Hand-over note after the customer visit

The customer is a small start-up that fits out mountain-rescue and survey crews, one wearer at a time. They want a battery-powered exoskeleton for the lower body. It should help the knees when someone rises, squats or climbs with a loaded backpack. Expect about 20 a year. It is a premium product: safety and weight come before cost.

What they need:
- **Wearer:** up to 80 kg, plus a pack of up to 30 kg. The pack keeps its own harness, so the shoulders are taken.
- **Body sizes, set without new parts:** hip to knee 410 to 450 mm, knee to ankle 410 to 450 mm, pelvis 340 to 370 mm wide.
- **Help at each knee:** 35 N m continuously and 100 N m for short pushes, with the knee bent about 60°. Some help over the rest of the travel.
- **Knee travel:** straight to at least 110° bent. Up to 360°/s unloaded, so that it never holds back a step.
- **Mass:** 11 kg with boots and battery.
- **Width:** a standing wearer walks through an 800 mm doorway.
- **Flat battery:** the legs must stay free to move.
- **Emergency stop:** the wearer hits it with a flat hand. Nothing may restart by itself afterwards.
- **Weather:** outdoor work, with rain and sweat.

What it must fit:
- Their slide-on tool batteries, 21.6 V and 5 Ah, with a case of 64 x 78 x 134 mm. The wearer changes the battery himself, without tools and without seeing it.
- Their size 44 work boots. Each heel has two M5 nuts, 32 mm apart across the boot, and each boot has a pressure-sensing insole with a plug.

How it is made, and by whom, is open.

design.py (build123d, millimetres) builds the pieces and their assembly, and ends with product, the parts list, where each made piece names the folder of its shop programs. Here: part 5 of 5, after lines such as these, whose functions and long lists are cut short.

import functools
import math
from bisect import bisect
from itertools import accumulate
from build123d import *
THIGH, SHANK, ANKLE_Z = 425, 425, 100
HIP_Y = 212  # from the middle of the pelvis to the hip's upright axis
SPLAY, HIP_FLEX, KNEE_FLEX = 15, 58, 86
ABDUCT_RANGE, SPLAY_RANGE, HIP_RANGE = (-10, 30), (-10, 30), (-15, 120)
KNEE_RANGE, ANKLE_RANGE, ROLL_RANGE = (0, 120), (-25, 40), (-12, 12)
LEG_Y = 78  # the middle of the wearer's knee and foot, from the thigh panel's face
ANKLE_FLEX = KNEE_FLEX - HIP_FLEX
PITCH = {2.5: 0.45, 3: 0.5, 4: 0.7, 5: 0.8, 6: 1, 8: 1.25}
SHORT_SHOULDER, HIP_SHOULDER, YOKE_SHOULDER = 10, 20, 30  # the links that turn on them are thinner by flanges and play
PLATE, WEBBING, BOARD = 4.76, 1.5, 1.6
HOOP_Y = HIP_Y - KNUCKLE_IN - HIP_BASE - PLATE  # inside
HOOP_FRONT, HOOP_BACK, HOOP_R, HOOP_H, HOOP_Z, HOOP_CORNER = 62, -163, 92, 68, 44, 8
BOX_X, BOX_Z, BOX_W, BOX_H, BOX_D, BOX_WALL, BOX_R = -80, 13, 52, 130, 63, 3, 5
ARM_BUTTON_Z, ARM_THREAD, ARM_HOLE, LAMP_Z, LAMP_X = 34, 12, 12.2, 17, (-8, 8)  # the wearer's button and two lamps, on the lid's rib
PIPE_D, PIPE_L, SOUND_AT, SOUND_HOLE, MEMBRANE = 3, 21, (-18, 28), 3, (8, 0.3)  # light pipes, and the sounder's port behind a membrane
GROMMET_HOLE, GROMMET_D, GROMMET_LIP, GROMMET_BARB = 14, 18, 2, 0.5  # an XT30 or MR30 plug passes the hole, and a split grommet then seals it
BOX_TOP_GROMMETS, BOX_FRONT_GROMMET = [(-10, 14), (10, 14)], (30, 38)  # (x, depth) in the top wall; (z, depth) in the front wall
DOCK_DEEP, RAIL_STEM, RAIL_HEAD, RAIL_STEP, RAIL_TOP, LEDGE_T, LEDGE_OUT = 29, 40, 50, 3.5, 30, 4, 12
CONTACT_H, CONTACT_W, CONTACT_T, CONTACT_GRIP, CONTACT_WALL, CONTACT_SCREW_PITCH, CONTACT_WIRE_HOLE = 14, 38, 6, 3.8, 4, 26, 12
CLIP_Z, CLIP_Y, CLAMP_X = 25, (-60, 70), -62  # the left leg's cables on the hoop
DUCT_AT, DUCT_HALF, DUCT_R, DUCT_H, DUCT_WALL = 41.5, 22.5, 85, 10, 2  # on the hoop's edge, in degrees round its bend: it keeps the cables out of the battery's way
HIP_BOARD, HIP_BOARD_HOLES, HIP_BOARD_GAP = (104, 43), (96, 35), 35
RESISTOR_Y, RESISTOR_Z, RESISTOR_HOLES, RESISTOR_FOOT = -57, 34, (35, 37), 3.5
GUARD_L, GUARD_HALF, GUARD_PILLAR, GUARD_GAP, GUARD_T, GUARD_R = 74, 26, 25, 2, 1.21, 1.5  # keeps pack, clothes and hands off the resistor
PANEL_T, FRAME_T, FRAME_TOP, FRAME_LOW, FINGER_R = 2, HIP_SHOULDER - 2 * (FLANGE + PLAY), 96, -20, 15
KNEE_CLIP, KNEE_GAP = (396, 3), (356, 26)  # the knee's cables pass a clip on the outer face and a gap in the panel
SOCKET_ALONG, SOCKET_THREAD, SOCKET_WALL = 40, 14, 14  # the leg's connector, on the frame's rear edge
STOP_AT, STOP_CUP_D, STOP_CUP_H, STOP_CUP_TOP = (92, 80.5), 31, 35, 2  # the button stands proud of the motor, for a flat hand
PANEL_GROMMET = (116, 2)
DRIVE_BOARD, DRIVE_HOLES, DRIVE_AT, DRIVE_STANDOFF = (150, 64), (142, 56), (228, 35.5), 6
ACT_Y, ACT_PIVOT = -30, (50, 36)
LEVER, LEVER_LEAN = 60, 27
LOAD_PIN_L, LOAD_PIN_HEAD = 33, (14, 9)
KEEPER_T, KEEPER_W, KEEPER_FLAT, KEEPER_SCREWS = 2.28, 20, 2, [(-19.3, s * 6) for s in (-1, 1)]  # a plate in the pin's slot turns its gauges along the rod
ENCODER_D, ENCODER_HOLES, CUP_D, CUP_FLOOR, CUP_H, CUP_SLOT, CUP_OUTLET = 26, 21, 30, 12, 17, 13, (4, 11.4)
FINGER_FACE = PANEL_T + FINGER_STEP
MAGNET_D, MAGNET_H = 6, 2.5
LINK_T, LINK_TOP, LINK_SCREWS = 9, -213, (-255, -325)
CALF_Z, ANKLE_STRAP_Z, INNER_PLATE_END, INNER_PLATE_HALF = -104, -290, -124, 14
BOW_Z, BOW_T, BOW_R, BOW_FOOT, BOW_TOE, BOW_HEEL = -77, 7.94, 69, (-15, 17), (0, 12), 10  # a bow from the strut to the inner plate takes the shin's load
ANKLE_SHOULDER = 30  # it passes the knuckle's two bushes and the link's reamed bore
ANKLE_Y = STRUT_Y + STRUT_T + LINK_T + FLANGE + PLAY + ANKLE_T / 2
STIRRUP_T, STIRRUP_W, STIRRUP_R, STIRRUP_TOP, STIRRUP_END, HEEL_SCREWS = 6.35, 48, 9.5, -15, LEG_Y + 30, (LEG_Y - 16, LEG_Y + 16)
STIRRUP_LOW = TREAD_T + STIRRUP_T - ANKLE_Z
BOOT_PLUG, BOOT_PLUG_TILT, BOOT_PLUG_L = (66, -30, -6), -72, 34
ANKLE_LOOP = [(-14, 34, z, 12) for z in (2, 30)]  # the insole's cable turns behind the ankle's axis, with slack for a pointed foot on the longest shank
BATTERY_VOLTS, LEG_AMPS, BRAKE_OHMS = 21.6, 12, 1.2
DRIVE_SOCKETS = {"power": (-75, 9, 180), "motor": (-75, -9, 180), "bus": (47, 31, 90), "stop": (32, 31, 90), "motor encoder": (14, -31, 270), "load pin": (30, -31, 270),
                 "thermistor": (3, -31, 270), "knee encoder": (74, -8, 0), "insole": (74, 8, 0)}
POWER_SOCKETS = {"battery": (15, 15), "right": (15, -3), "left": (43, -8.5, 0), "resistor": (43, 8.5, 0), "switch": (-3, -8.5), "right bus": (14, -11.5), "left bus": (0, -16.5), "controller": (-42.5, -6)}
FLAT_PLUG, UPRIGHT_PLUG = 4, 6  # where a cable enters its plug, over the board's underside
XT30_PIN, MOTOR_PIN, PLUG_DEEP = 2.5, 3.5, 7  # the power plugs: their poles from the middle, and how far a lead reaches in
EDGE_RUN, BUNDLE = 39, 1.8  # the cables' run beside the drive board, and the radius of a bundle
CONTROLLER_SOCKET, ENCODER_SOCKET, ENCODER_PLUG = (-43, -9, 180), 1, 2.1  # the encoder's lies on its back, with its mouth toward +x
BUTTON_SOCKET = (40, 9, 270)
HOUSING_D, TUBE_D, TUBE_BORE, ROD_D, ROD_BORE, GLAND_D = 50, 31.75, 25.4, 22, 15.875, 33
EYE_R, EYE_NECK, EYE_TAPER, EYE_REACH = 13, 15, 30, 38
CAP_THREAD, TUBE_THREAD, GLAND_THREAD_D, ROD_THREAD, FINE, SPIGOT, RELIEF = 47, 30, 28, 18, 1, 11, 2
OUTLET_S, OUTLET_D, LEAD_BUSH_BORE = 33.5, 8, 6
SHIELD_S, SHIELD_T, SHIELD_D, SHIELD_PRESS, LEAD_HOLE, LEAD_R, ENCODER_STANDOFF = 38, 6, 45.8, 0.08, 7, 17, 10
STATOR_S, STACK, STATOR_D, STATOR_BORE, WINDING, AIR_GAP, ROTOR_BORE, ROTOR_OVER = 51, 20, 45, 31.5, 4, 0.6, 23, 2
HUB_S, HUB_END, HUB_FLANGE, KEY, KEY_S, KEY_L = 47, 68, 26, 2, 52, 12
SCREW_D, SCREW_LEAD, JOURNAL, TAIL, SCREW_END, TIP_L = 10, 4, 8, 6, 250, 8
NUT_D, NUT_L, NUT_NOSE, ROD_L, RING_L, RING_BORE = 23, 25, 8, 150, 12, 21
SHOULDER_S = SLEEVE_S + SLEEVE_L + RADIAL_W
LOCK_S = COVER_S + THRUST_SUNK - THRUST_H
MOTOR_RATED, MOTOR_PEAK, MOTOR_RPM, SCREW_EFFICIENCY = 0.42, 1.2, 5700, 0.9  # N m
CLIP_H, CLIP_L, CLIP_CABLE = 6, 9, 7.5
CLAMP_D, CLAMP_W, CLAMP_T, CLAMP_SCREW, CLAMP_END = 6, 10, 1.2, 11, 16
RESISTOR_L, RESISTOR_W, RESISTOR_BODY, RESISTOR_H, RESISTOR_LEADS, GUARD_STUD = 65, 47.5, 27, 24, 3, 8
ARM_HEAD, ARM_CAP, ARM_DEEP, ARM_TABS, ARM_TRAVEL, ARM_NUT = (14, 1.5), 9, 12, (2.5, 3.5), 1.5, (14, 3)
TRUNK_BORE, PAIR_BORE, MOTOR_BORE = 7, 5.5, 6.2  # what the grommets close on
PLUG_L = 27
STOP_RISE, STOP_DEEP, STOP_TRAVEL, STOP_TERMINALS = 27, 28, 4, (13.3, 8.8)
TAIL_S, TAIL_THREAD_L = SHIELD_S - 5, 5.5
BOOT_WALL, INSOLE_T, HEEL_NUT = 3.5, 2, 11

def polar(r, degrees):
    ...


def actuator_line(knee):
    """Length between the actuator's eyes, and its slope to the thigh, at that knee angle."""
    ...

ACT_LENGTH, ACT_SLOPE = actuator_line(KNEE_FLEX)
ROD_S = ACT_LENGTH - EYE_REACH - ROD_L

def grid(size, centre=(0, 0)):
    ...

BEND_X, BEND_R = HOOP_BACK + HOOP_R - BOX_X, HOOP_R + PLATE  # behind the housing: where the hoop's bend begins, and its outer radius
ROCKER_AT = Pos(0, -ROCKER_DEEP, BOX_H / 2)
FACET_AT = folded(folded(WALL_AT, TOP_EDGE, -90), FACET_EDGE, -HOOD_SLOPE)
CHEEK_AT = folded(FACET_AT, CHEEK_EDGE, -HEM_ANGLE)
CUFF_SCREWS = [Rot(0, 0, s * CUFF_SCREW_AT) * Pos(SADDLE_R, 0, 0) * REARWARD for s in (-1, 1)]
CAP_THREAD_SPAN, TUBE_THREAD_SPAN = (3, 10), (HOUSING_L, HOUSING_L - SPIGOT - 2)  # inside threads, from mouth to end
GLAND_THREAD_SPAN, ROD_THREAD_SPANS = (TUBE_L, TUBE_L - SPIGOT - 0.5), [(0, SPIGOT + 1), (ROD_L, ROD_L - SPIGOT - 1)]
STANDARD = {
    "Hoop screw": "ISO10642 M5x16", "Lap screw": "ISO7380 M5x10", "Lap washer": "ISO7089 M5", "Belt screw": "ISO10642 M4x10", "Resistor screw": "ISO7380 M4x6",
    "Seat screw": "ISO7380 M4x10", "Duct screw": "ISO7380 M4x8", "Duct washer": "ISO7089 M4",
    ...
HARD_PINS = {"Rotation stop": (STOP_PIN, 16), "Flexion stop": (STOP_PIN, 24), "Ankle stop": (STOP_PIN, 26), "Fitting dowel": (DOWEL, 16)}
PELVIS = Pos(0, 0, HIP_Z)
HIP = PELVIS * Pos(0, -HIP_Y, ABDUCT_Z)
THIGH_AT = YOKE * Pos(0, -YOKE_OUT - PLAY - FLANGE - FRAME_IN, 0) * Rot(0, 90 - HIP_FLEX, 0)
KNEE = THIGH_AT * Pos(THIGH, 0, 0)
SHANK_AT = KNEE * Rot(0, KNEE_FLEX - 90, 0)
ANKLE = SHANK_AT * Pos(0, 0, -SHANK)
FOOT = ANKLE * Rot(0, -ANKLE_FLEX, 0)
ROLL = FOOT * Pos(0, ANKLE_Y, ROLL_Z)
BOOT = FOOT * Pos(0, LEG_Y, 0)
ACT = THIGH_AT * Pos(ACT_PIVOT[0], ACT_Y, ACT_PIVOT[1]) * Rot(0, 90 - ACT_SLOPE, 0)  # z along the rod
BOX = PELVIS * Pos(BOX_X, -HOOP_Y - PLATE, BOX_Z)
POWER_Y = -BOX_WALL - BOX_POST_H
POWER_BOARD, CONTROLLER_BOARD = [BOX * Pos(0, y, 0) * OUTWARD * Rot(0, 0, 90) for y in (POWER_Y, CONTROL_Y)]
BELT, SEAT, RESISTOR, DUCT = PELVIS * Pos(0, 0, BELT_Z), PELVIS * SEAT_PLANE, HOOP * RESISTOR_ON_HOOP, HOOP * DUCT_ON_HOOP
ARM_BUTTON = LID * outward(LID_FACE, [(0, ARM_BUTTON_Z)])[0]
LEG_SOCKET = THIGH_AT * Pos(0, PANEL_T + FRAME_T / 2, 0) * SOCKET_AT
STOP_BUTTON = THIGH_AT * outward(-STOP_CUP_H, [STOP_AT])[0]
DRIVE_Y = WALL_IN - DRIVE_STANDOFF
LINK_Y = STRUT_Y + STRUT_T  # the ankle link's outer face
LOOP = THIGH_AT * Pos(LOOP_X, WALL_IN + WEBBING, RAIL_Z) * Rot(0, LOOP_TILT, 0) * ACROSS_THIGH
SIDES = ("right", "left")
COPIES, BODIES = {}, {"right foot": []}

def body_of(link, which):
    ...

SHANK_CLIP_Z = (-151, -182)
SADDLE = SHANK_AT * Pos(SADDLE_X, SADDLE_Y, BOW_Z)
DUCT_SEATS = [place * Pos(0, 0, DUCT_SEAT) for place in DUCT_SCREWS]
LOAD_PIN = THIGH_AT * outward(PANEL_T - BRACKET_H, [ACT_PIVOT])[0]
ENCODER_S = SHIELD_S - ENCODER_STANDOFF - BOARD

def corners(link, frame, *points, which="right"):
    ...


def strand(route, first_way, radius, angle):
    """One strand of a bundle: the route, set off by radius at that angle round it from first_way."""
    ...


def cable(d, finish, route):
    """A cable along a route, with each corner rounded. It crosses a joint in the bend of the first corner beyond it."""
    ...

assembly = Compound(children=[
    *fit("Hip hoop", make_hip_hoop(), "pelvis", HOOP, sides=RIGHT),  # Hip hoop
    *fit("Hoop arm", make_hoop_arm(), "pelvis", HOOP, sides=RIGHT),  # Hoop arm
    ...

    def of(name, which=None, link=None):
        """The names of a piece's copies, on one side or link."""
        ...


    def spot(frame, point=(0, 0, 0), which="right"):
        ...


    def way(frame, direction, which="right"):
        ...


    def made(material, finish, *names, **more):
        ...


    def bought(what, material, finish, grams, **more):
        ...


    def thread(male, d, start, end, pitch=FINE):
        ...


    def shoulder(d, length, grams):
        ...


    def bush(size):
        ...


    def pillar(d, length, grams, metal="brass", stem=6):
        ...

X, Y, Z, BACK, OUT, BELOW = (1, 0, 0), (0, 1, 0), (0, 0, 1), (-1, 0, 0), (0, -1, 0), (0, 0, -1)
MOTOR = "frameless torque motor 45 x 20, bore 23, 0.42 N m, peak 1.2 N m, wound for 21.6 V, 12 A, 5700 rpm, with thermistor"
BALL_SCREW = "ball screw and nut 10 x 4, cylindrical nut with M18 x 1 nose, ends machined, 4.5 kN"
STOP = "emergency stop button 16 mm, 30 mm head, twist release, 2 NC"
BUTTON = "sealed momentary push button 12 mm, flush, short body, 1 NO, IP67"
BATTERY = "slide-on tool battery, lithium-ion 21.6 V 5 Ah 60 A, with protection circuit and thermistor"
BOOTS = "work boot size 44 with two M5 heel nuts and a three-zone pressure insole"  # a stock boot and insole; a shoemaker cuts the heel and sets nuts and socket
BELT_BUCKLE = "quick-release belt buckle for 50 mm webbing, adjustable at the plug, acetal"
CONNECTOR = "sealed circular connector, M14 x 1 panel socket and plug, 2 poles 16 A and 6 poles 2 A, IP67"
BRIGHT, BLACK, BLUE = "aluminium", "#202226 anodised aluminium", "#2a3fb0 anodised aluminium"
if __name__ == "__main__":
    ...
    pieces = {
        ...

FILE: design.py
        **made("aluminium 7075-T6", BRIGHT, "Rod eye", threads=[thread(True, ROD_THREAD, EYE_REACH + RELIEF, EYE_REACH + SPIGOT)]),
        **made("aluminium 6061-T6", BRIGHT, "Motor housing", threads=[thread(False, CAP_THREAD, *CAP_THREAD_SPAN), thread(False, TUBE_THREAD, *TUBE_THREAD_SPAN)]),
        **made("aluminium 6061-T6", BRIGHT, "Guide tube", threads=[thread(True, TUBE_THREAD, -RELIEF, -SPIGOT), thread(False, GLAND_THREAD_D, *GLAND_THREAD_SPAN)]),
        **made("aluminium 6061-T6", BRIGHT, "Rod gland", threads=[thread(True, GLAND_THREAD_D, -RELIEF, -SPIGOT)]),
        **made("aluminium 6061-T6", BRIGHT, "Push rod", threads=[thread(False, ROD_THREAD, *span) for span in ROD_THREAD_SPANS]),
        **made("stainless steel 303", "stainless steel", "Bearing sleeve", "Knee pin"),
        **made("stainless steel 304", "stainless steel", "Pin keeper"),
        **made("brass C360", "brass", "Magnet nut"),
        **made("acetal (POM)", "white plastic", "Guide ring", "Tip bush"),
        **made("ABS", "#394152 plastic", "Thigh panel right", "Thigh panel left", "Hip panel"),
        **made("PETG", "#4a505c plastic", "Hip housing", "Housing lid", "Housing wedge"),
        **made("PETG", "black plastic", "Shin shell right", "Shin shell left", "Encoder cup", "Cable duct"),
        **made("fabric", "black fabric", "Belt half", "Seat strap", "Seat tab", "Thigh loop", "Thigh strap", "Thigh tab", "Calf strap", "Calf tab", "Ankle strap", "Ankle tab"),
        **made("foam", "black foam", "Back pad", "Belt pad", "Seat pad", "Loop pad", "Thigh pad", "Side pad", "Cheek pad", "Knee pad", "Shin pad", "Lid gasket"),
        **made("rubber", "black rubber", "Ankle rubber", "Heel tread"),
        **made("FR4", "green", "Power board", "Controller board", "Drive board", "Encoder board"),
        **{name: {"bought": size} for name, size in STANDARD.items() if name in COPIES},
        **{name: bought(f"hardened dowel pin {d} m6 x {length}, steel, ISO 8734", "hardened steel, 60 HRC", "ground steel", round(0.0061 * d * d * length, 1)) for name, (d, length) in HARD_PINS.items()},
        "Encoder magnet": bought(f"disc magnet {MAGNET_D} x {MAGNET_H}, magnetised across its diameter, neodymium N35H", "neodymium magnet", "nickel", 0.53),
        "Tip circlip": bought("shaft circlip DIN 471 6 x 0.7, groove 5.7 x 0.8", "spring steel", "blackened spring steel", 0.14, flexible=True),
        "Stop pad": bought("nitrile round cord 10 mm, 80 Shore A, cut 16 long", "rubber", "black rubber", 1.6),
        "Cable tie": bought("cable tie 2.5 x 100, nylon, 80 N", "pa66", "black plastic", 0.2, flexible=True),
        "Cable clamp": bought("nylon P-clip 6 mm, 10 wide, M4, black", "pa6", "black plastic", 0.65, flexible=True),
        "Trunnion screw": shoulder(8, SHORT_SHOULDER, 11), "Ankle screw": shoulder(10, ANKLE_SHOULDER, 33), "Rod pin": shoulder(8, 30, 19), "Roll screw": shoulder(8, 40, 23),
        "Hip screw": shoulder(10, HIP_SHOULDER, 27), "Yoke screw": shoulder(10, YOKE_SHOULDER, 33), "Inner knee screw": shoulder(5, 6, 3.1),
        **{name: bush("8 x 10 x 7.5, flange 15") for name in ("Trunnion bush", "Roll bush", "Cap bush", "Eye bush")},
        **{name: bush("10 x 12 x 7, flange 18") for name in ("Knuckle bush", "Hip bush", "Ankle bush")}, "Inner knee bush": bush("5 x 7 x 5, flange 11"),
        "Knee bush": bought("flanged composite bush 15 x 17 x 9, flange 23", "steel-backed PTFE", "grey steel", 4.6),
        "Board pillar": pillar(3, HIP_BOARD_GAP, 7), "Guard pillar": pillar(4, GUARD_PILLAR, 2.8, "aluminium", GUARD_STUD), "Encoder standoff": pillar(2.5, ENCODER_STANDOFF, 1.7),
        "Motor stack": bought(MOTOR, "laminated silicon steel, wound", "steel", 105), "Motor windings": bought(MOTOR, "copper, potted", "copper", 20),
        "Motor rotor": bought(MOTOR, "steel ring with neodymium magnets", "nickel", 52),
        "Ball screw": bought(BALL_SCREW, "bearing steel", "bright steel", 105, threads=[thread(True, JOURNAL, HUB_END, LOCK_S + 2), thread(True, 5, TAIL_S, TAIL_S + TAIL_THREAD_L, PITCH[5]),
                                                                                      thread(True, SCREW_D, SHOULDER_S, SCREW_END, SCREW_LEAD)]),
        "Ball nut": bought(BALL_SCREW, "bearing steel", "grey steel", 70, threads=[thread(False, SCREW_D, -NUT_L, NUT_NOSE, SCREW_LEAD), thread(True, ROD_THREAD, 0, NUT_NOSE)]),
        "Radial bearing inner": {"bought": "BEARING 628"}, "Radial bearing outer": {"bought": "BEARING 628"},
        "Rear bearing inner": {"bought": "BEARING 686"}, "Rear bearing outer": {"bought": "BEARING 686"},
        "Thrust seat": bought("thrust ball bearing F8-19M, 8 x 19 x 7", "bearing steel", "steel", 3.5), "Thrust runner": bought("thrust ball bearing F8-19M, 8 x 19 x 7", "bearing steel", "steel", 5.5),
        "Hub shim": bought("shim ring 6 x 12 x 1, steel, DIN 988, hardened", "hardened steel", "steel", 0.7), "Hub spacer": bought("spacer sleeve 6.1 x 8 x 4", "steel", "steel", 0.7),
        "Rotor key": bought("parallel key DIN 6885 B, 2 x 2 x 12", "steel C45", "steel", 0.4),
        "Rod bush": bought("wrapped composite bush 22 x 25 x 10", "steel-backed PTFE", "grey steel", 8), "Rod wiper": bought("rod wiper 22 x 28 x 4, polyurethane lip in a steel case", "TPU", "black rubber", 2.5),
        "Load pin": bought("load pin 8 mm, 3 kN, 350 ohm full bridge, with keeper slot", "stainless steel", "stainless steel", 24),
        "Cap vent": bought("sintered bronze vent plug, press-in for a 6 mm hole, 4 long, 40 micron", "sintered bronze", "bronze", 0.6),
        "Stop button body": bought(STOP, "pa6", "black plastic", 5, threads=[thread(True, 16, -9.5, -0.5)]), "Stop button head": bought(STOP, "pa6", "red plastic", 6),
        "Stop button nut": bought(STOP, "pa6", "grey plastic", 1.5, threads=[thread(False, 16, -STOP_CUP_TOP - 4, -STOP_CUP_TOP)]), "Stop button contacts": bought(STOP, "pa6", "grey plastic", 5),
        "Battery": bought(BATTERY, "PC-ABS", "#33363f plastic", 860), "Battery release": bought(BATTERY, "PC-ABS", "red plastic", 4),
        "Contact block": bought("two-blade terminal block for the tool battery, 60 A", "PA6-GF30", "black plastic", 9),
        "Main switch": bought("sealed rocker switch 3 A, IP65, for a 19.2 x 12.9 cut-out", "pa66", "black plastic", 4),
        "Arm button body": bought(BUTTON, "aluminium", BRIGHT, 3, threads=[thread(True, ARM_THREAD, -ARM_DEEP, -0.5, 0.75)]), "Arm button cap": bought(BUTTON, "aluminium", BRIGHT, 0.6),
        "Arm button nut": bought(BUTTON, "brass", "nickel", 1.4, threads=[thread(False, ARM_THREAD, 0, ARM_NUT[1], 0.75)]),
        "Light pipe": bought(f"panel light pipe {PIPE_D} x {PIPE_L}, round head", "polycarbonate", "clear", 0.2),
        "Sound membrane": bought("self-adhesive acoustic vent 8 mm, water-repellent mesh", "polyester", "black plastic", 0.02),
        "Pin washer": bought("thick washer DIN 7349 M6, 6.4 x 17 x 3", "steel", "zinc steel", 4.6),
        "Brake resistor": bought(f"aluminium-housed resistor {BRAKE_OHMS} ohm 100 W, potted, with insulated leads and thermal cut-out", "aluminium", BLACK, 115),
        **{name: bought(f"split sealing grommet for a {GROMMET_HOLE} mm hole, bore {bore}, {wall} mm panel", "rubber", "black rubber", 1.2)
           for name, bore, wall in (("Housing grommet", TRUNK_BORE, BOX_WALL), ("Resistor grommet", PAIR_BORE, BOX_WALL), ("Panel grommet", MOTOR_BORE, PANEL_T))},
        "Outlet bush": bought("rubber cable bush for an 8 mm hole, bore 6", "rubber", "black rubber", 0.4),
        "Lead bush": bought("insulating sleeve 6 x 7, 6 long, silicone", "silicone", "white rubber", 0.1),
        "Leg socket": bought(CONNECTOR, "aluminium", BLUE, 7, threads=[thread(True, SOCKET_THREAD, 0, -9)]),
        "Leg plug": bought(CONNECTOR, "aluminium", BLUE, 10),
        **{name: bought("self-adhesive cable clip, 7.5 mm", "pa6", "black plastic", 0.8) for name in ("Hoop clip", "Knee clip", "Shank clip")},
        "Buckle socket": bought(BELT_BUCKLE, "pom", "black plastic", 14), "Buckle plug": bought(BELT_BUCKLE, "pom", "black plastic", 11),
        "Thigh buckle": bought("cam buckle 38 mm, acetal, black", "pom", "black plastic", 7), "Calf buckle": bought("cam buckle 38 mm, acetal, dark red", "pom", "#7a3440 plastic", 7),
        "Ankle buckle": bought("cam buckle 50 mm, acetal, light grey", "pom", "light grey plastic", 8), "Seat buckle": bought("cam buckle 50 mm, acetal, black, 1 kN", "pom", "black plastic", 8),
    }
    for which, flip in zip(SIDES, (1, -1)):
        heel_nuts = [thread(False, 5, [0, flip * (y - LEG_Y), STIRRUP_LOW], [0, flip * (y - LEG_Y), STIRRUP_LOW + HEEL_NUT], PITCH[5]) for y in HEEL_SCREWS]
        pieces |= {f"Boot {which}": bought(f"{which} {BOOTS}", "leather", "#2c303b leather", 210), f"Insole {which}": bought(f"{which} {BOOTS}", "foam", "grey foam", 30),
                   f"Sole {which}": bought(f"{which} {BOOTS}", "polyurethane", "#3a4050 plastic", 290, threads=heel_nuts)}

    # Stop pins and dowels go in with retaining compound, pivot screws with threadlocker, and the other screws into metal have a nylon patch; none of this is listed
    # The actuator's threads carry the screw's reversing torque: they are tightened on their shoulders with a strap wrench; their "glue" is threadlocker, which lets go when heated
    joins = [["Back pad-1", "Hip hoop-1", "glue"], ["Buckle socket-1", "Belt half-1", "sew"], ["Seat buckle-1", "Seat tab-1", "sew"], ["Seat pad-1", "Seat strap-1", "glue"],
             *[[part, "Housing lid-1", "glue"] for part in of("Light pipe") + of("Sound membrane")],
             ["Main switch-1", "Hip housing-1", "press"], ["Battery-1", "Hip housing-1", "snap"], ["Lid gasket-1", "Hip housing-1", "glue"],
             ["Contact block-1", "Hip housing-1", "glue"],  # bedded in silicone, which seals the hole for its leads
             ["Hoop clip-1", "Hip hoop-1", "glue"], ["Hoop clip-2", "Hoop arm-1", "glue"], *[[insert, "Hip housing-1", "press"] for insert in of("Housing insert")],
             *[[grommet, "Hip housing-1", "snap"] for grommet in of("Housing grommet") + of("Resistor grommet")]]
    for which in SIDES:
        hood, shell, fitting = f"Thigh hood {which}", f"Shin shell {which}", f"Knee fitting {which}"
        for how, pairs in {
            "press": [("Trunnion bush", "Hip bracket"), ("Knuckle bush", "Hip knuckle"), ("Rotation stop", "Hip knuckle"), ("Hip bush", "Hip link"), ("Flexion stop", "Hip link"),
                      ("Hood nut", hood), ("Board standoff", hood), ("Fitting dowel", fitting), ("Knee bush", fitting), ("Inner knee bush", "Inner shank plate"),
                      ("Fork dowel", "Fork spacer"), ("Ankle bush", "Ankle knuckle"), ("Ankle stop", "Ankle knuckle"), ("Roll bush", "Ankle knuckle"),
                      ("Cap bush", "Rear cap"), ("Eye bush", "Rod eye"), ("Bearing shield", "Motor housing"),
                      ("Rod bush", "Rod gland"), ("Rod wiper", "Rod gland"), ("Tip bush", "Ball screw"), ("Cap vent", "Rear cap"), ("Lead bush", "Bearing shield")],
            "glue": [("Thigh pad", hood), ("Side pad", hood), ("Cheek pad", hood), ("Knee pad", hood), ("Shell collar", shell), ("Stop pad", "Fork spacer"), ("Ankle rubber", "Ankle bracket"),
                     ("Belt pad", "Belt half"), ("Loop pad", "Thigh loop"), ("Knee clip", "Thigh frame"), ("Shank clip", "Shank strut"), ("Outlet bush", "Motor housing"),
                     ("Heel tread", "Stirrup"), ("Motor stack", "Motor housing"), ("Motor rotor", "Rotor hub"), ("Rear bearing outer", "Bearing shield"), ("Radial bearing outer", "Motor housing"),
                     ("Ball nut", "Push rod"), ("Rod eye", "Push rod"), ("Rear cap", "Motor housing"), ("Guide tube", "Motor housing"), ("Rod gland", "Guide tube"),
                     ("Lock nut", "Ball screw"), ("Magnet nut", "Ball screw"), (f"Boot {which}", f"Sole {which}"), (f"Insole {which}", f"Sole {which}")],
            "snap": [("Panel grommet", "Hip panel"), ("Tip circlip", "Ball screw")],
            "sew": [("Calf buckle", "Calf tab"), ("Ankle buckle", "Ankle tab")],
        }.items():
            joins += [[copy, of(host, which)[0], how] for piece, host in pairs for copy in of(piece, which)]
        joins += [[magnet, of(host, which)[0], "glue"] for magnet, host in zip(of("Encoder magnet", which), ("Knee pin", "Magnet nut"))]
        joins += [[cushion, of(host, which)[0], "glue"] for cushion, host in zip(of("Shin pad", which), ("Shin saddle", shell))]
        joins += [[buckle, of(host, which)[0], "sew"] for buckle, host in zip(of("Thigh buckle", which), ("Thigh loop", "Thigh tab"))]

    AXES, SQUAT = ("hip abduction", "hip rotation", "hip flexion", "knee", "ankle flexion", "ankle roll"), (0, SPLAY, HIP_FLEX, KNEE_FLEX, ANKLE_FLEX, 0)
    joints, stops, loops, couples, drives, bends = [], [], [], [], [], []

    for which, flip in zip(SIDES, (1, -1)):
        def one(name):
            return of(name, which)[0]

        def joint(name, on, moves, frame, point, axis, limits=None, pose=0, kind="hinge", **more):
            sense = flip if kind == "hinge" else 1  # a mirror turns a hinge's sense round
            if which == "right" and name in AXES:
                on, moves, sense = moves, on, -sense
            joints.append({"name": f"{which} {name}", "type": kind, "on": body_of(on, which), "moves": body_of(moves, which), "at": spot(frame, point, which),
                           "axis": [sense * v for v in way(frame, axis, which)], **({"range": [round(v - pose, 2) for v in limits]} if limits else {}), **more})

        def stop(name, limits, pose, *pairs):
            stops.extend({"joint": f"{which} {name}", "at": at - pose, "between": pair} for at, pair in zip(limits, pairs * 2))

        worn = dict(holds_by="load", lifted=True)
        joint("hip abduction", "pelvis", "hip knuckle", HIP, (0, 0, 0), BACK, ABDUCT_RANGE, **worn)
        joint("hip rotation", "hip knuckle", "hip yoke", HIP, (0, 0, 0), BELOW, SPLAY_RANGE, SPLAY, **worn)
        joint("hip flexion", "hip yoke", "thigh", THIGH_AT, (0, PANEL_T + FRAME_T / 2, 0), OUT, HIP_RANGE, HIP_FLEX, **worn)
        joint("knee", "thigh", "shank", KNEE, (0, ACT_Y, 0), Y, KNEE_RANGE, KNEE_FLEX, lifted=True)
        joint("ankle flexion", "shank", "ankle knuckle", ANKLE, (0, ANKLE_Y, 0), OUT, ANKLE_RANGE, ANKLE_FLEX, **worn)
        joint("ankle roll", "ankle knuckle", "foot", ROLL, (0, 0, 0), X, ROLL_RANGE, **worn)
        joint("actuator swing", "thigh", "actuator", ACT, (0, 0, 0), Y)
        # The rod has no stop of its own: the knee's stops end its stroke before the nut reaches either end of the screw.
        joint("stroke", "actuator", "rod", ACT, (0, 0, ROD_S), Z, [actuator_line(k)[0] for k in KNEE_RANGE], ACT_LENGTH, "slide")
        joint("rotor", "actuator", "spindle", ACT, (0, 0, STATOR_S), [flip * v for v in Z])
        stop("hip abduction", ABDUCT_RANGE, 0, [one("Hip knuckle"), one("Hip bracket")])
        stop("hip rotation", SPLAY_RANGE, SPLAY, [one("Rotation stop"), one("Hip yoke")])
        stop("hip flexion", HIP_RANGE, HIP_FLEX, [one("Flexion stop"), one("Hip yoke")])
        stop("knee", KNEE_RANGE, KNEE_FLEX, [one("Fork spacer"), one(f"Knee fitting {which}")])
        stop("ankle flexion", ANKLE_RANGE, ANKLE_FLEX, [one("Ankle stop"), one("Ankle link")])
        stop("ankle roll", ROLL_RANGE, 0, [one("Ankle knuckle"), one("Ankle bracket")])
        loops.append({"between": [f"{which} rod", f"{which} shank"], "at": spot(ACT, (0, 0, ACT_LENGTH), which), "axis": way(ACT, Y, which)})
        couples.append({"follows": f"{which} rotor", "drive": f"{which} stroke", "ratio": -360 / SCREW_LEAD, "between": [one("Ball screw"), one("Ball nut")], "unit": True})
        gearing = 2 * math.pi * LEVER / SCREW_LEAD  # at the lever's full arm, 60 degrees bent; the torque falls to 43% standing and 55% fully bent, and the speed rises
        drives.append({"joint": f"{which} knee", "by": [one("Motor stack"), one("Motor rotor")], "rated": int(MOTOR_RATED * gearing * SCREW_EFFICIENCY),
                       "peak": int(MOTOR_PEAK * gearing * SCREW_EFFICIENCY), "speed": int(6 * MOTOR_RPM / gearing), "brake": False})
        bends += [[one("Ankle rubber"), one("Ankle knuckle")], *[[cord, one(f"Knee fitting {which}")] for cord in of("Stop pad", which)]]
    joints.append({"name": "stop button", "type": "slide", "on": "right thigh", "moves": "stop button", "at": spot(STOP_BUTTON), "axis": way(STOP_BUTTON, BELOW), "range": [0, STOP_TRAVEL]})
    joints.append({"name": "arm button", "type": "slide", "on": "pelvis", "moves": "arm button", "at": spot(ARM_BUTTON), "axis": way(ARM_BUTTON, BELOW), "range": [0, ARM_TRAVEL]})

    def leg_order(which):
        """The groups of one leg, and the steps that hang it on the pelvis."""
        def put(names, frame=None, direction=None, travel=0, link=None, pick=slice(None), **more):
            copies = [c for n in names.split(", ") for c in ([f"@{which} {n[1:]}"] if n[0] == "@" else of(n.replace("*", which), which, link)[pick])]
            return {"put": copies, **({"from": way(frame, direction, which), "travel": travel} if frame else {}), **more}

        def group(name, *steps):
            return {"group": f"{which} {name}", "steps": list(steps)}

        def bushes(name, frame, direction):
            return [put(name, frame, direction, 12, pick=first), put(name, frame, [-v for v in direction], 12, pick=second)]

        first, second, third = slice(0, 1), slice(1, 2), slice(2, 3)
        T, S = THIGH_AT, SHANK_AT
        groups = [
            group("spindle", put("Ball screw, Ball nut"), put("Radial bearing inner, Radial bearing outer", ACT, BELOW, 80), put("Bearing sleeve", ACT, BELOW, 70),
                  put("Thrust seat, Thrust runner", ACT, BELOW, 70, pick=second), put("Cover plate", ACT, BELOW, 60), put("Thrust seat, Thrust runner", ACT, BELOW, 60, pick=first),
                  put("Lock nut", ACT, BELOW, 50), put("Hub shim", ACT, BELOW, 40), put("Rotor key", ACT, X, 10), put("Tip bush", ACT, Z, 15), put("Tip circlip", in_place="opened")),
            group("rotor", put("Rotor hub"), put("Motor rotor", ACT, Z, 30)),
            group("cap", put("Rear cap"), *bushes("Cap bush", ACT, OUT), put("Cap vent", ACT, Z, 15), put("Cap seal", in_place="opened")),
            group("rod", put("Push rod"), put("Guide ring", ACT, BELOW, 15)),
            group("gland", put("Rod gland"), put("Rod bush", ACT, Z, 20), put("Rod wiper", ACT, Z, 10)),
            group("eye", put("Rod eye"), *bushes("Eye bush", ACT, OUT)),
            group("actuator", put("Motor housing"), put("@spindle", ACT, BELOW, 250), put("Cover screw", ACT, BELOW, 85), put("Motor stack, Motor windings", ACT, BELOW, 65),
                  put("@rotor", ACT, BELOW, 60), put("Hub spacer", ACT, BELOW, 35), put("Bearing shield", ACT, BELOW, 30), put("Rear bearing inner, Rear bearing outer", ACT, BELOW, 30),
                  put("Lead bush", ACT, BELOW, 30), put("Magnet nut", ACT, BELOW, 25), put("Encoder magnet", ACT, BELOW, 20, "spindle"), put("Encoder standoff", ACT, BELOW, 30), put("Encoder board", ACT, BELOW, 15, "actuator"),
                  put("Motor encoder screw", ACT, BELOW, 20), put("Outlet bush", ACT, X, 10), put("@cap", ACT, BELOW, 15), put("@rod", ACT, Z, 60), put("Guide tube", ACT, Z, 260),
                  put("@gland", ACT, Z, 120), put("@eye", ACT, Z, 20)),
            group("hood", put("Thigh hood *"), put("Hood nut", T, OUT, 8), put("Board standoff", T, Y, 10), put("Hood rib", T, BELOW, 130), put("Rib screw", T * FACET_AT, Z, 10)),
            group("hip link", put("Hip link"), *bushes("Hip bush", T, OUT), put("Flexion stop", T, Y, 25)),
            group("fitting", put("Knee fitting *"), put("Fitting dowel", T, Y, 15), *bushes("Knee bush", T, OUT)),
            group("thigh loop", put("Thigh buckle", pick=first), put("Thigh loop", in_place="threaded"), put("Loop pad", LOOP, Z, 55)),
            *[group(f"{limb.lower()} strap", put(f"{limb} buckle", pick=pick), put(f"{limb} tab", in_place="threaded"), put(f"{limb} strap", in_place="threaded"))
              for limb, pick in (("Thigh", second), ("Calf", first), ("Ankle", first))],
            group("fork", put("Fork spacer"), put("Stop pad", S, OUT, 20), put("Fork dowel", S, OUT, 30), put("Shank strut", S, Y, 15), put("Shank clip", S, Y, 10),
                  put("Ankle link", S, Y, 10), put("Link screw", S, Y, 20)),
            group("pin", put("Knee pin"), put("Encoder magnet", S, Y, 8, "shank")),
            group("inner plate", put("Inner shank plate"), put("Inner knee bush", S, OUT, 10)),
            group("bow", put("Shin bow"), put("Shin saddle", S, BACK, 30), *[put("Saddle screw", SADDLE * place, Z, 10, pick=pick) for place, pick in zip(CUFF_SCREWS, (first, second))],
                  put("Shin pad", S, BACK, 70, pick=first)),
            group("shell", put("Shin shell *"), put("Shin pad", S, BACK, 70, pick=second), put("Shell collar", S, OUT, 35, pick=slice(0, 5)), put("Shell collar", S, Y, 15, pick=slice(5, None))),
            group("ankle", put("Ankle knuckle"), *bushes("Roll bush", FOOT, X), *bushes("Ankle bush", FOOT, OUT), put("Ankle stop", FOOT, OUT, 25)),
            group("stirrup", put("Ankle bracket"), put("Ankle rubber", FOOT, OUT, 25), put("Stirrup", FOOT, Y, 10), put("Stirrup screw", FOOT, Y, 20), put("@ankle", FOOT, OUT, 30),
                  put("Roll screw", FOOT, X, 60), put("Pin washer", FOOT, BACK, 15, "foot"), put("Pin nut", FOOT, BACK, 15, "foot"), put("Heel tread", FOOT, BELOW, 10)),
            group("leg", put("Thigh frame"), put("@hip link", T, BACK, 75), put("Hip link screw", T, BELOW, 30), put("Leg socket, Leg plug", LEG_SOCKET, Z, 12),
                  put("@hood", T, Y, 15), put("Hood screw", T, Y, 12), put("Lug screw", T, OUT, 30), put("Inner thigh plate", T, Y, 10), put("Inner plate screw", T, Y, 12),
                  put("@thigh loop", T, Y, 20), put("Narrow bar", T, Y, 10, "thigh", first), put("@thigh strap", T, BELOW, 160), put("Narrow bar", T * FACET_AT, BELOW, 10, "thigh", second),
                  put("Narrow bar", T, Y, 10, "thigh", third), put("Thigh strap screw", T, OUT, 30), put("Facet screw", T * FACET_AT, Z, 12),
                  put("Thigh pad", T * FACET_AT, BELOW, 15), put("Side pad", T, Y, 15), put("Cheek pad", T * CHEEK_AT, BELOW, 10), put("Knee pad", T, OUT, 10),
                  put("Drive board", T, OUT, 20), put("Board screw", T, OUT, 20), put("Encoder cup", T, OUT, 10), put("Encoder board", T, OUT, 10, "thigh"), put("Knee encoder screw", T, OUT, 22),
                  put("Knee clip", T, OUT, 10), put("@fitting", T, OUT, 15), put("Fitting foot screw, Fitting screw", T, OUT, 55), put("Actuator bracket", T, OUT, 10), put("Bracket screw", T, OUT, 25),
                  put("Hip panel", T, OUT, 10), put("Panel screw", T, OUT, 12, pick=slice(0, 2)), put("Panel grommet", T, OUT, 10),
                  put("@actuator", path=[[30 * v for v in way(ACT, Z, which)], [80 * v for v in way(ACT, OUT, which)]]), put("Load pin", T, OUT, 50), put("Pin keeper", T, BACK, 12),
                  put("Keeper screw", T, OUT, 12), put("@fork", S, BELOW, 120), put("Lever cheek", S, OUT, 15), put("Fork screw", S, OUT, 35), put("@pin", S, OUT, 45), put("Knee pin screw", S, OUT, 10),
                  put("@inner plate", S, Y, 10), put("Inner knee screw", S, Y, 20), put("Rod pin", S, OUT, 50), put("Pin washer", S, Y, 12, "shank"), put("Pin nut", S, Y, 10, "shank"),
                  put("@bow", S, X, 60), put("Bow screw", S, OUT, 20), put("Bow end screw", S, Y, 20),
                  put("Thigh panel *", path=[[2.4 * v for v in way(T, OUT, which)], [130 * v for v in way(T, Z, which)]]), put("Panel screw", T, OUT, 12, pick=slice(2, None)),
                  *([put("@button", T, OUT, 10), put("Cup screw", T, OUT, 20)] if which == "right" else []),
                  put("@stirrup", FOOT, Y, 12), put("Ankle screw", FOOT, Y, 50), *[put("Ankle washer", FOOT, OUT, 15, pick=pick) for pick in (first, second)], put("Ankle nut", FOOT, OUT, 15),
                  put("@shell", S, X, 120), put("Shell screw", S, OUT, 40, pick=first), put("Shell screw", S, Y, 15, pick=second), put("Strap plate", S, BACK, 30),
                  put("@calf strap", S, BACK, 60), put("@ankle strap", S, BACK, 60),
                  *[put(bar, S, direction, 40, "shank", pick) for bar in ("Narrow bar", "Wide bar") for direction, pick in ((OUT, first), (Y, second))],
                  put("Calf strap screw, Link strap screw", S, OUT, 45), put("Inner strap screw, Shell strap screw", S, Y, 20),
                  put("Boot *, Sole *, Insole *", FOOT, Y, 100), put("Heel screw", FOOT, BELOW, 25)),
            group("bracket", put("Hip bracket"), *bushes("Trunnion bush", HIP, BACK)),
            group("knuckle", put("Hip knuckle"), *bushes("Knuckle bush", HIP, Z), put("Rotation stop", HIP, BELOW, 12), put("Hip yoke", HIP, BELOW, 15), put("Yoke screw", HIP, Z, 50)),
            group("hip", put("@bracket"), put("@knuckle", HIP, OUT, 45), *bushes("Trunnion screw", HIP, X)),
        ]
        if which == "right":
            groups.insert(0, group("button", put("Button cup"), put("Stop button body, Stop button head", T, OUT, 20), put("Stop button nut", T, Y, 30), put("Stop button contacts", T, Y, 30)))
        return groups, [put("@hip", HIP, OUT, 15), put("Hoop screw", HIP, Y, 22)], [put("@leg", T, OUT, 12), put("Hip screw", T, OUT, 40)]

    def step(names, direction=None, travel=0, pick=slice(None), **more):
        copies = [c for n in names.split(", ") for c in ([n] if n[0] == "@" else of(n)[pick])]
        return {"put": copies, **({"from": direction, "travel": travel} if direction else {}), **more}

    # Cables are laid and plugged before the cap, panel or lid that covers them goes on; the order lists only pieces
    # The trunks and the resistor's leads go in with their plugs, and their split grommets follow. The actuator's own leads get their plugs once it is shut.
    (right_groups, right_hip, right_leg), (left_groups, left_hip, left_leg) = map(leg_order, SIDES)
    order = [
        *right_groups, *left_groups,
        {"group": "housing", "steps": [step("Hip housing"), step("Housing insert", OUT, 70, slice(0, 6)), step("Housing insert", BACK, 15, slice(6, 8)), step("Resistor grommet", Z, 10),
                                       step("Housing grommet", Z, 10, slice(0, 1)), step("Housing grommet", X, 10, slice(1, 2)), step("Lid gasket", OUT, 10),
                                       step("Contact block", BACK, 15), step("Contact screw", BACK, 15)]},
        {"group": "lid", "steps": [step("Housing lid"), step("Arm button body, Arm button cap", OUT, 20), step("Arm button nut", Y, 12), step("Light pipe", OUT, 25), step("Sound membrane", Y, 5)]},
        {"group": "belt", "steps": [step("Buckle socket, Buckle plug"), step("Belt half", pick=slice(0, 1), in_place="threaded"), step("Belt half", pick=slice(1, 2), in_place="threaded"),
                                    step("Belt pad", Z, 55)]},
        {"group": "seat", "steps": [step("Seat buckle"), step("Seat tab", in_place="threaded"), step("Seat strap", in_place="threaded"), step("Seat pad", way(SEAT, Z), 65)]},
        step("Hip hoop"), step("Hoop arm", BACK, 10), step("Lap washer", BACK, 10), step("Lap screw", BACK, 15),
        step("@seat", BELOW, 60), step("Wide bar", Y, 10, slice(2, 3)), step("Seat screw", OUT, 12, slice(0, 2)), step("Wide bar", OUT, 10, slice(3, 4)), step("Seat screw", Y, 12, slice(2, 4)),
        *right_hip, *left_hip, step("Back pad", Z, 130),
        step("@belt", Z, 70), step("Wide bar", OUT, 10, slice(0, 1)), step("Belt screw", Y, 12, slice(0, 2)), step("Wide bar", Y, 10, slice(1, 2)), step("Belt screw", OUT, 12, slice(2, 4)),
        step("Housing wedge", OUT, 10), step("@housing", OUT, 15), step("Housing washer", OUT, 70), step("Housing screw, Wedge screw", OUT, 75),
        step("Power board", OUT, 70), step("Board pillar", OUT, 70), step("Main switch", Z, 25), step("Cable tie", in_place="tied"),
        step("Controller board", OUT, 30), step("Controller screw", OUT, 30), step("@lid", OUT, 20), step("Lid screw", OUT, 15),
        step("Hoop clip", BACK, 10), step("Brake resistor", BACK, 10), step("Guard pillar", BACK, 20), step("Resistor guard", BACK, 35), step("Resistor screw", BACK, 10), step("Cable duct", Z, 25),
        *[step(name, way(DUCT * place, Z), 12, slice(k, k + 1)) for k, place in enumerate(DUCT_SEATS) for name in ("Duct washer", "Duct screw")],
        step("Cable clamp", Y, 10), step("Clamp washer", Y, 10), step("Clamp screw", Y, 15),
        *right_leg, *left_leg, step("Battery, Battery release", Z, 140),
    ]

    # Rails. Battery: 21.6 V, 60 A, by two 4 mm2 leads to the power board and its 30 A fuse.
    #   Motor rail: 21.6 V, 30 A, behind the relay; to each drive board by a 15 A fuse of its own and two 2.5 mm2 leads through the leg's connector.
    #   A leg draws 12 A rated. Peak torque at half speed takes 22 A: its drive allows that for half a second, which fuse, plugs and connector bear, and 15 A after it.
    #   The 1.2 ohm brake resistor hangs on the rail by two 1.5 mm2 leads and its chopper, and takes 600 W at 27 V. A comparator that the rail itself feeds switches it
    #   on at 27.2 V and off at 26.4 V, also with the battery out and the main switch off. A 28 V suppressor on the power board and on each drive board takes the spikes.
    #   Before the relay closes, the rail's capacitors are charged through a 47 ohm PTC from the coil's feed, behind the stop button.
    #   Logic: 1 A fuse and main switch, then 5 V, 1 A to the controller by the ribbon. Each drive board makes its own 12 V for the gates and 3.3 V, 0.6 A each.
    # Each knee motor: the drive board's bridge (60 V, 100 A), by three 1.3 mm2 leads (12 A; peak 34 A, which is 28 A rms in each). No brake and no fan.
    # Motor encoder and knee encoder: the drive board's SPI. Load pin: its bridge amplifier. Winding's thermistor: an analogue input. Insole: three more. One cable each.
    # Controller and drives talk by CAN, in each leg's bus cable. The stop button's two contacts use four more cores of the right one.
    #   One lies in the feed of the relay's coil. The other carries the permit: without it a gate on each drive board shuts the bridge's drivers down, even while
    #   a knee generates, and a latch on the controller holds the relay open. The relay thus breaks no motor current.
    # Arm button: by its own pair to the controller. Only its press sets the latch, which starts cleared; later presses choose the mode.
    #   The controller's two lamps shine through the lid, and its sounder warns of a low battery, a hot motor or a fault before the support is withdrawn.
    # Each trunk, and the leads of each actuator, lie in one jacket, on which the grommets and the bonded outlet bush seal; only the cores are drawn
    RED, DARK, GREY = "red rubber", "black rubber", "dark grey rubber"

    def on_power(*points):
        return corners("pelvis", POWER_BOARD, *points)

    def on_pelvis(*points):
        return corners("pelvis", PELVIS, *points)

    def upright(name, high, top=UPRIGHT_PLUG, dx=0):
        x, y = POWER_SOCKETS[name]
        return on_power((x + dx, y, top), (x + dx, y, high))

    def level(name, pin):
        x, y, _ = POWER_SOCKETS[name]
        return on_power((x - PLUG_DEEP, y + pin * XT30_PIN, FLAT_PLUG), (x + 6, y + pin * XT30_PIN, FLAT_PLUG))

    def through_duct(r, z, before, after):
        """A cable's corners in the duct at that radius and height, from so far before its mouth to so far beyond its end."""
        middle = (r / math.cos(math.radians(DUCT_HALF)), 0, z, r)
        return [corner for angle, point in ((-DUCT_HALF, (r, before, z)), (0, middle), (DUCT_HALF, (r, -after, z)))
                for corner in corners("pelvis", DUCT * Rot(0, 0, -angle), point)]

    cables = []
    behind, clip_z, box_top = HOOP_BACK - PLATE - CLIP_H, HOOP_Z + CLIP_Z, BOX_Z + BOX_H / 2
    clamp_y = HOOP_Y + PLATE + CLAMP_T + CLAMP_D / 2
    (resistor_x, grommet_deep), (trunk_x, _) = BOX_TOP_GROMMETS
    grommet_y, exit_z, exit_deep = -HOOP_Y - PLATE - grommet_deep, *BOX_FRONT_GROMMET
    for which, flip in zip(SIDES, (1, -1)):
        def on(link, frame, *points):
            return corners(link, frame, *points, which=which)

        def socket(name, lead, pin=0, deep=0):
            """The last two corners of a cable to the drive board, which lies the other way up in the left thigh."""
            x, y, facing = DRIVE_SOCKETS[name]
            spots = [(x + u - pin * math.sin(math.radians(facing)), y + v + pin * math.cos(math.radians(facing))) for u, v in (polar(lead, facing), polar(-deep, facing))]
            return on("thigh", THIGH_AT, *[(DRIVE_AT[0] + u, DRIVE_Y - FLAT_PLUG, DRIVE_AT[1] + flip * v) for u, v in spots])

        def beside(name, y, start):
            """Along a long edge of the drive board to a socket in it."""
            edge = math.copysign(EDGE_RUN, DRIVE_SOCKETS[name][1])
            return on("thigh", THIGH_AT, (start, y, DRIVE_AT[1] + flip * edge)) + socket(name, abs(edge - DRIVE_SOCKETS[name][1]))

        # The trunk: out of the housing and in a service loop round the hip's axis to the leg's plug; the socket's leads go on to the drive board.
        if which == "right":
            start = on_power((exit_z, -13, exit_deep + POWER_Y)) + on_pelvis((BOX_X + 39, -HOOP_Y - PLATE - exit_deep, BOX_Z + exit_z, 10))
            heads = [upright("right", exit_deep + POWER_Y, 12, XT30_PIN), upright("right", exit_deep + POWER_Y, 12, -XT30_PIN), upright("right bus", 22)]
        else:
            start = on_pelvis((BOX_X + trunk_x, grommet_y, box_top - 7), (BOX_X + trunk_x, grommet_y, box_top + 18)) + through_duct(DUCT_R + TRUNK_BORE / 2, 6, 24, 14)
            start += on_pelvis((behind, -99, box_top + 6, 15), (behind, CLIP_Y[0] - 12, clip_z, 20), (behind, CLIP_Y[0] + 12, clip_z, 40), (behind - PLATE, -22, clip_z, 60),
                               (behind - PLATE, clamp_y, clip_z, HOOP_R + PLATE + CLAMP_D / 2), (-44, clamp_y, clip_z, 11), (-47, HIP_Y + 20, 44, 14))
            heads = [level("left", -1), level("left", 1), upright("left bus", 14) + on_power((40, -9, 14))]
        loop = on("thigh", PELVIS * Pos(0, -HIP_Y, 0), (8, -58, 42, 28), (8, -61, -18, 28), (-52, -65, -18, 28), (-52, -70, 48, 28))
        plug = on("thigh", LEG_SOCKET, (0, 0, PLUG_L + 19, 13), (0, 0, 16))
        pigtail = on("thigh", LEG_SOCKET, (0, 0, -4), (0, 0, -SOCKET_WALL - 5, 11)) + on("thigh", THIGH_AT, (108, PANEL_T + FRAME_T / 2, 60))
        tails = [socket("power", 12, -XT30_PIN, PLUG_DEEP), socket("power", 12, XT30_PIN, PLUG_DEEP), beside("bus", 6 if flip > 0 else 15, 140)]
        for k, (d, head, tail) in enumerate(zip((3, 3, 2.5), heads, tails)):
            cables.append(cable(d, DARK, head + strand(start + loop + plug, Vector(0, 0, 1) if flip > 0 else Vector(0, 1, 0), BUNDLE, 120 * k)))
            cables.append(cable(d, DARK, strand(pigtail, Vector(way(THIGH_AT, Y, which)), BUNDLE, 120 * k) + tail))

        # From the actuator to the drive board: three phases, the thermistor's pair in their middle and the encoder, joined by the load pin's lead.
        # The winding's leads are bonded into the shield's sleeve as their relief.
        route = on("actuator", ACT, (LEAD_R + 0.6, 0, OUTLET_S), (HOUSING_D / 2 + 16, 0, OUTLET_S, 8)) + on("thigh", THIGH_AT, (PANEL_GROMMET[0], -20, PANEL_GROMMET[1] - 3, 10),
                                                                                                            (PANEL_GROMMET[0], 9.5, PANEL_GROMMET[1]))
        along = Vector(way(ACT, Z, which))
        for pin in (-1, 0, 1):
            lead = strand(route, along, BUNDLE, 72 * pin)
            winding = (lead[0][0], lead[0][1] + along * (STATOR_S - WINDING - OUTLET_S - BUNDLE * math.cos(math.radians(72 * pin))), 0)
            cables.append(cable(1.8, DARK, [winding, *lead, *socket("motor", 9, pin * MOTOR_PIN, PLUG_DEEP)]))
        cables.append(cable(1.2, GREY, on("actuator", ACT, (LEAD_R - 1.4, 0, STATOR_S - WINDING), (LEAD_R - 1.4, 0, OUTLET_S)) + route[1:] + beside("thermistor", 15, 140)))
        head = on("actuator", ACT, (ENCODER_SOCKET + 3, 0, ENCODER_S - ENCODER_PLUG), (15.5, 0, ENCODER_S - ENCODER_PLUG), (20.5, 1, OUTLET_S - 1.5))
        cables.append(cable(2.2, GREY, head + strand(route, along, BUNDLE, 144)[1:] + beside("motor encoder", 9.5, 140)))
        head = on("thigh", LOAD_PIN, (0, -LOAD_PIN_HEAD[0] / 2, KEEPER_T + 4), (0, -40, KEEPER_T + 4, 15))
        cables.append(cable(2.2, GREY, head + strand(route, along, BUNDLE, 216)[2:] + beside("load pin", 12.5, 140)))

        # Along the frame's outer face, away from the wearer: the knee encoder, and the insole by way of a loop round the knee, the shank and the ankle.
        def from_knee(name, dz):
            x, z = KNEE_CLIP
            return on("thigh", THIGH_AT, (x - 10, PANEL_T - CLIP_H, z + dz), (KNEE_GAP[0] + 11, -1.5, KNEE_GAP[1] - 6.5 + dz), (KNEE_GAP[0] + 1, 8, KNEE_GAP[1] - 2 + dz)) + socket(name, 14)

        plug_y = FINGER_FACE - CUP_FLOOR + ENCODER_PLUG
        head = on("thigh", KNEE, (-ENCODER_SOCKET - 3, plug_y, 0), (-CUP_D / 2 - 2, plug_y, 0)) + on("thigh", THIGH_AT, (KNEE_CLIP[0] + 5, PANEL_T - CLIP_H, KNEE_CLIP[1] - 1.2))
        cables.append(cable(2.2, GREY, head + from_knee("knee encoder", -1.2)))
        foot = on("foot", BOOT * Pos(*BOOT_PLUG) * Rot(0, BOOT_PLUG_TILT, 0), (0, 0, BOOT_PLUG_L / 2), (0, 0, BOOT_PLUG_L / 2 + 18, 20)) + on("foot", FOOT, *ANKLE_LOOP)
        shank = on("shank", SHANK_AT, (14, 12, -SHANK + 55, 25), (12, 5, LINK_SCREWS[0] + 10, 60), (0, LINK_Y + LINK_T + 4, LINK_TOP + 6, 20), (0, LINK_Y + CLIP_H, SHANK_CLIP_Z[1] - 10, 10),
                   (0, LINK_Y + CLIP_H, SHANK_CLIP_Z[0] + 10, 12), (13, LINK_Y + CLIP_H, CALF_Z - 22, 12),
                   (BOW_FOOT[1] + 7, LINK_Y + CLIP_H, BOW_Z - 12, 20), (BOW_FOOT[1] + 7, LINK_Y + CLIP_H, BOW_Z + 12, 20), (13, LINK_Y + CLIP_H, -35, 30))
        bight = on("thigh", KNEE, (30, -6, 26, 20), (-16, -5, 24, 8)) + on("thigh", THIGH_AT, (KNEE_CLIP[0] + 11, PANEL_T - CLIP_H, KNEE_CLIP[1] + 1.2))
        cables.append(cable(2.2, GREY, foot + shank + bight + from_knee("insole", 1.2)))

        if which == "right":
            for k, (x, y) in enumerate(grid(STOP_TERMINALS)[::-1]):
                lane = 9 + 1.4 * k
                terminal = corners("thigh", STOP_BUTTON, (x, y, -STOP_DEEP - 3), (x, y, -STOP_CUP_H - lane))
                run = on("thigh", THIGH_AT, (108, lane, DRIVE_AT[1] + EDGE_RUN - 3), (140, lane, DRIVE_AT[1] + EDGE_RUN))
                cables.append(cable(1.2, RED, terminal + run + socket("stop", EDGE_RUN - DRIVE_SOCKETS["stop"][1], (k - 1.5) * 2.5)))

    (x, y), (cx, cy, _), dock_z = POWER_SOCKETS["battery"], CONTROLLER_SOCKET, DOCK_DEEP + POWER_Y
    for pin, colour in ((1, RED), (-1, DARK)):
        z, hole = dock_z + 1.8 * pin, RAIL_TOP + CONTACT_H / 2
        cables.append(cable(3.4, colour, on_power((hole, BOX_W / 2, z), (hole, y, z), (x - 3.6 * pin, y, dock_z - 2))))
        cables.append(cable(1.2, colour, corners("pelvis", BOX * ROCKER_AT, (3.5 * pin, 0, -17), (3.5 * pin, 0, -25)) + on_power((5, 3 + pin, 24)) + upright("switch", 20, dx=0.625 * pin)[::-1]))
        route = on_pelvis(*[(BOX_X + resistor_x + 1.35 * pin, grommet_y, box_top + z) for z in (-6, 15)]) + through_duct(BEND_R - DUCT_WALL - 1.4, 5 + 1.5 * pin, 9, 7)
        route += on_pelvis((behind - 1, -121, box_top + 5 + 1.5 * pin), (behind - 1 - 1.5 * pin, -112 - 1.5 * pin, RESISTOR_Z - pin * RESISTOR_LEADS, 12))
        cables.append(cable(2.6, DARK, level("resistor", -pin) + route + corners("pelvis", RESISTOR, (RESISTOR_L / 2, -pin * RESISTOR_LEADS, 7))))
        bx, by, _ = BUTTON_SOCKET
        tab, slack = ARM_BUTTON_Z + pin * ARM_TABS[0], -14 + 0.625 * pin
        cables.append(cable(1, colour, corners("pelvis", ARM_BUTTON, (0, pin * ARM_TABS[0], 1 - ARM_DEEP - ARM_TABS[1]))
                            + corners("pelvis", CONTROLLER_BOARD, (tab, 0, FLAT_PLUG), (tab - 8, slack, FLAT_PLUG), (bx - 0.625 * pin, slack, FLAT_PLUG), (bx - 0.625 * pin, by, FLAT_PLUG))))
    ribbon = corners("pelvis", CONTROLLER_BOARD, (-HIP_BOARD[0] / 2 - 5, cy, -9), (-HIP_BOARD[0] / 2 - 5, cy, FLAT_PLUG), (cx, cy, FLAT_PLUG))
    cables.append(cable(1.2, GREY, upright("controller", 18) + ribbon))

    def stance(seconds, right, left=None):
        move = {f"{which} {axis}": angle - drawn for which, angles in zip(SIDES, (right, left or right)) for axis, angle, drawn in zip(AXES, angles, SQUAT)}
        return {"move": move, "seconds": seconds}

    UPRIGHT, STAIR, DEEP = (2.7, 15, 2, 5, 2.3, 2.6), (10, 5, 68, 80, 13, 0), (0, 15, 70, 104, 34, 0)
    show = [stance(1.6, UPRIGHT), stance(1, UPRIGHT, STAIR), stance(1, UPRIGHT), stance(1.8, DEEP), stance(0.6, SQUAT)]
    product = {
        "name": "Powered knee exoskeleton", "yearly": 20, "pieces": pieces, "bodies": BODIES, "joins": joins, "joints": joints, "stops": stops, "loops": loops, "couples": couples,
        "drives": drives, "bends": bends, "cables": cables, "order": order, "show": show,
        "balances": True,
        "spec": {"grams": 11000,
                 "volts": BATTERY_VOLTS, "loads": [{"joint": drive["joint"], "newton_metres": drive["peak"]} for drive in drives]},
    }
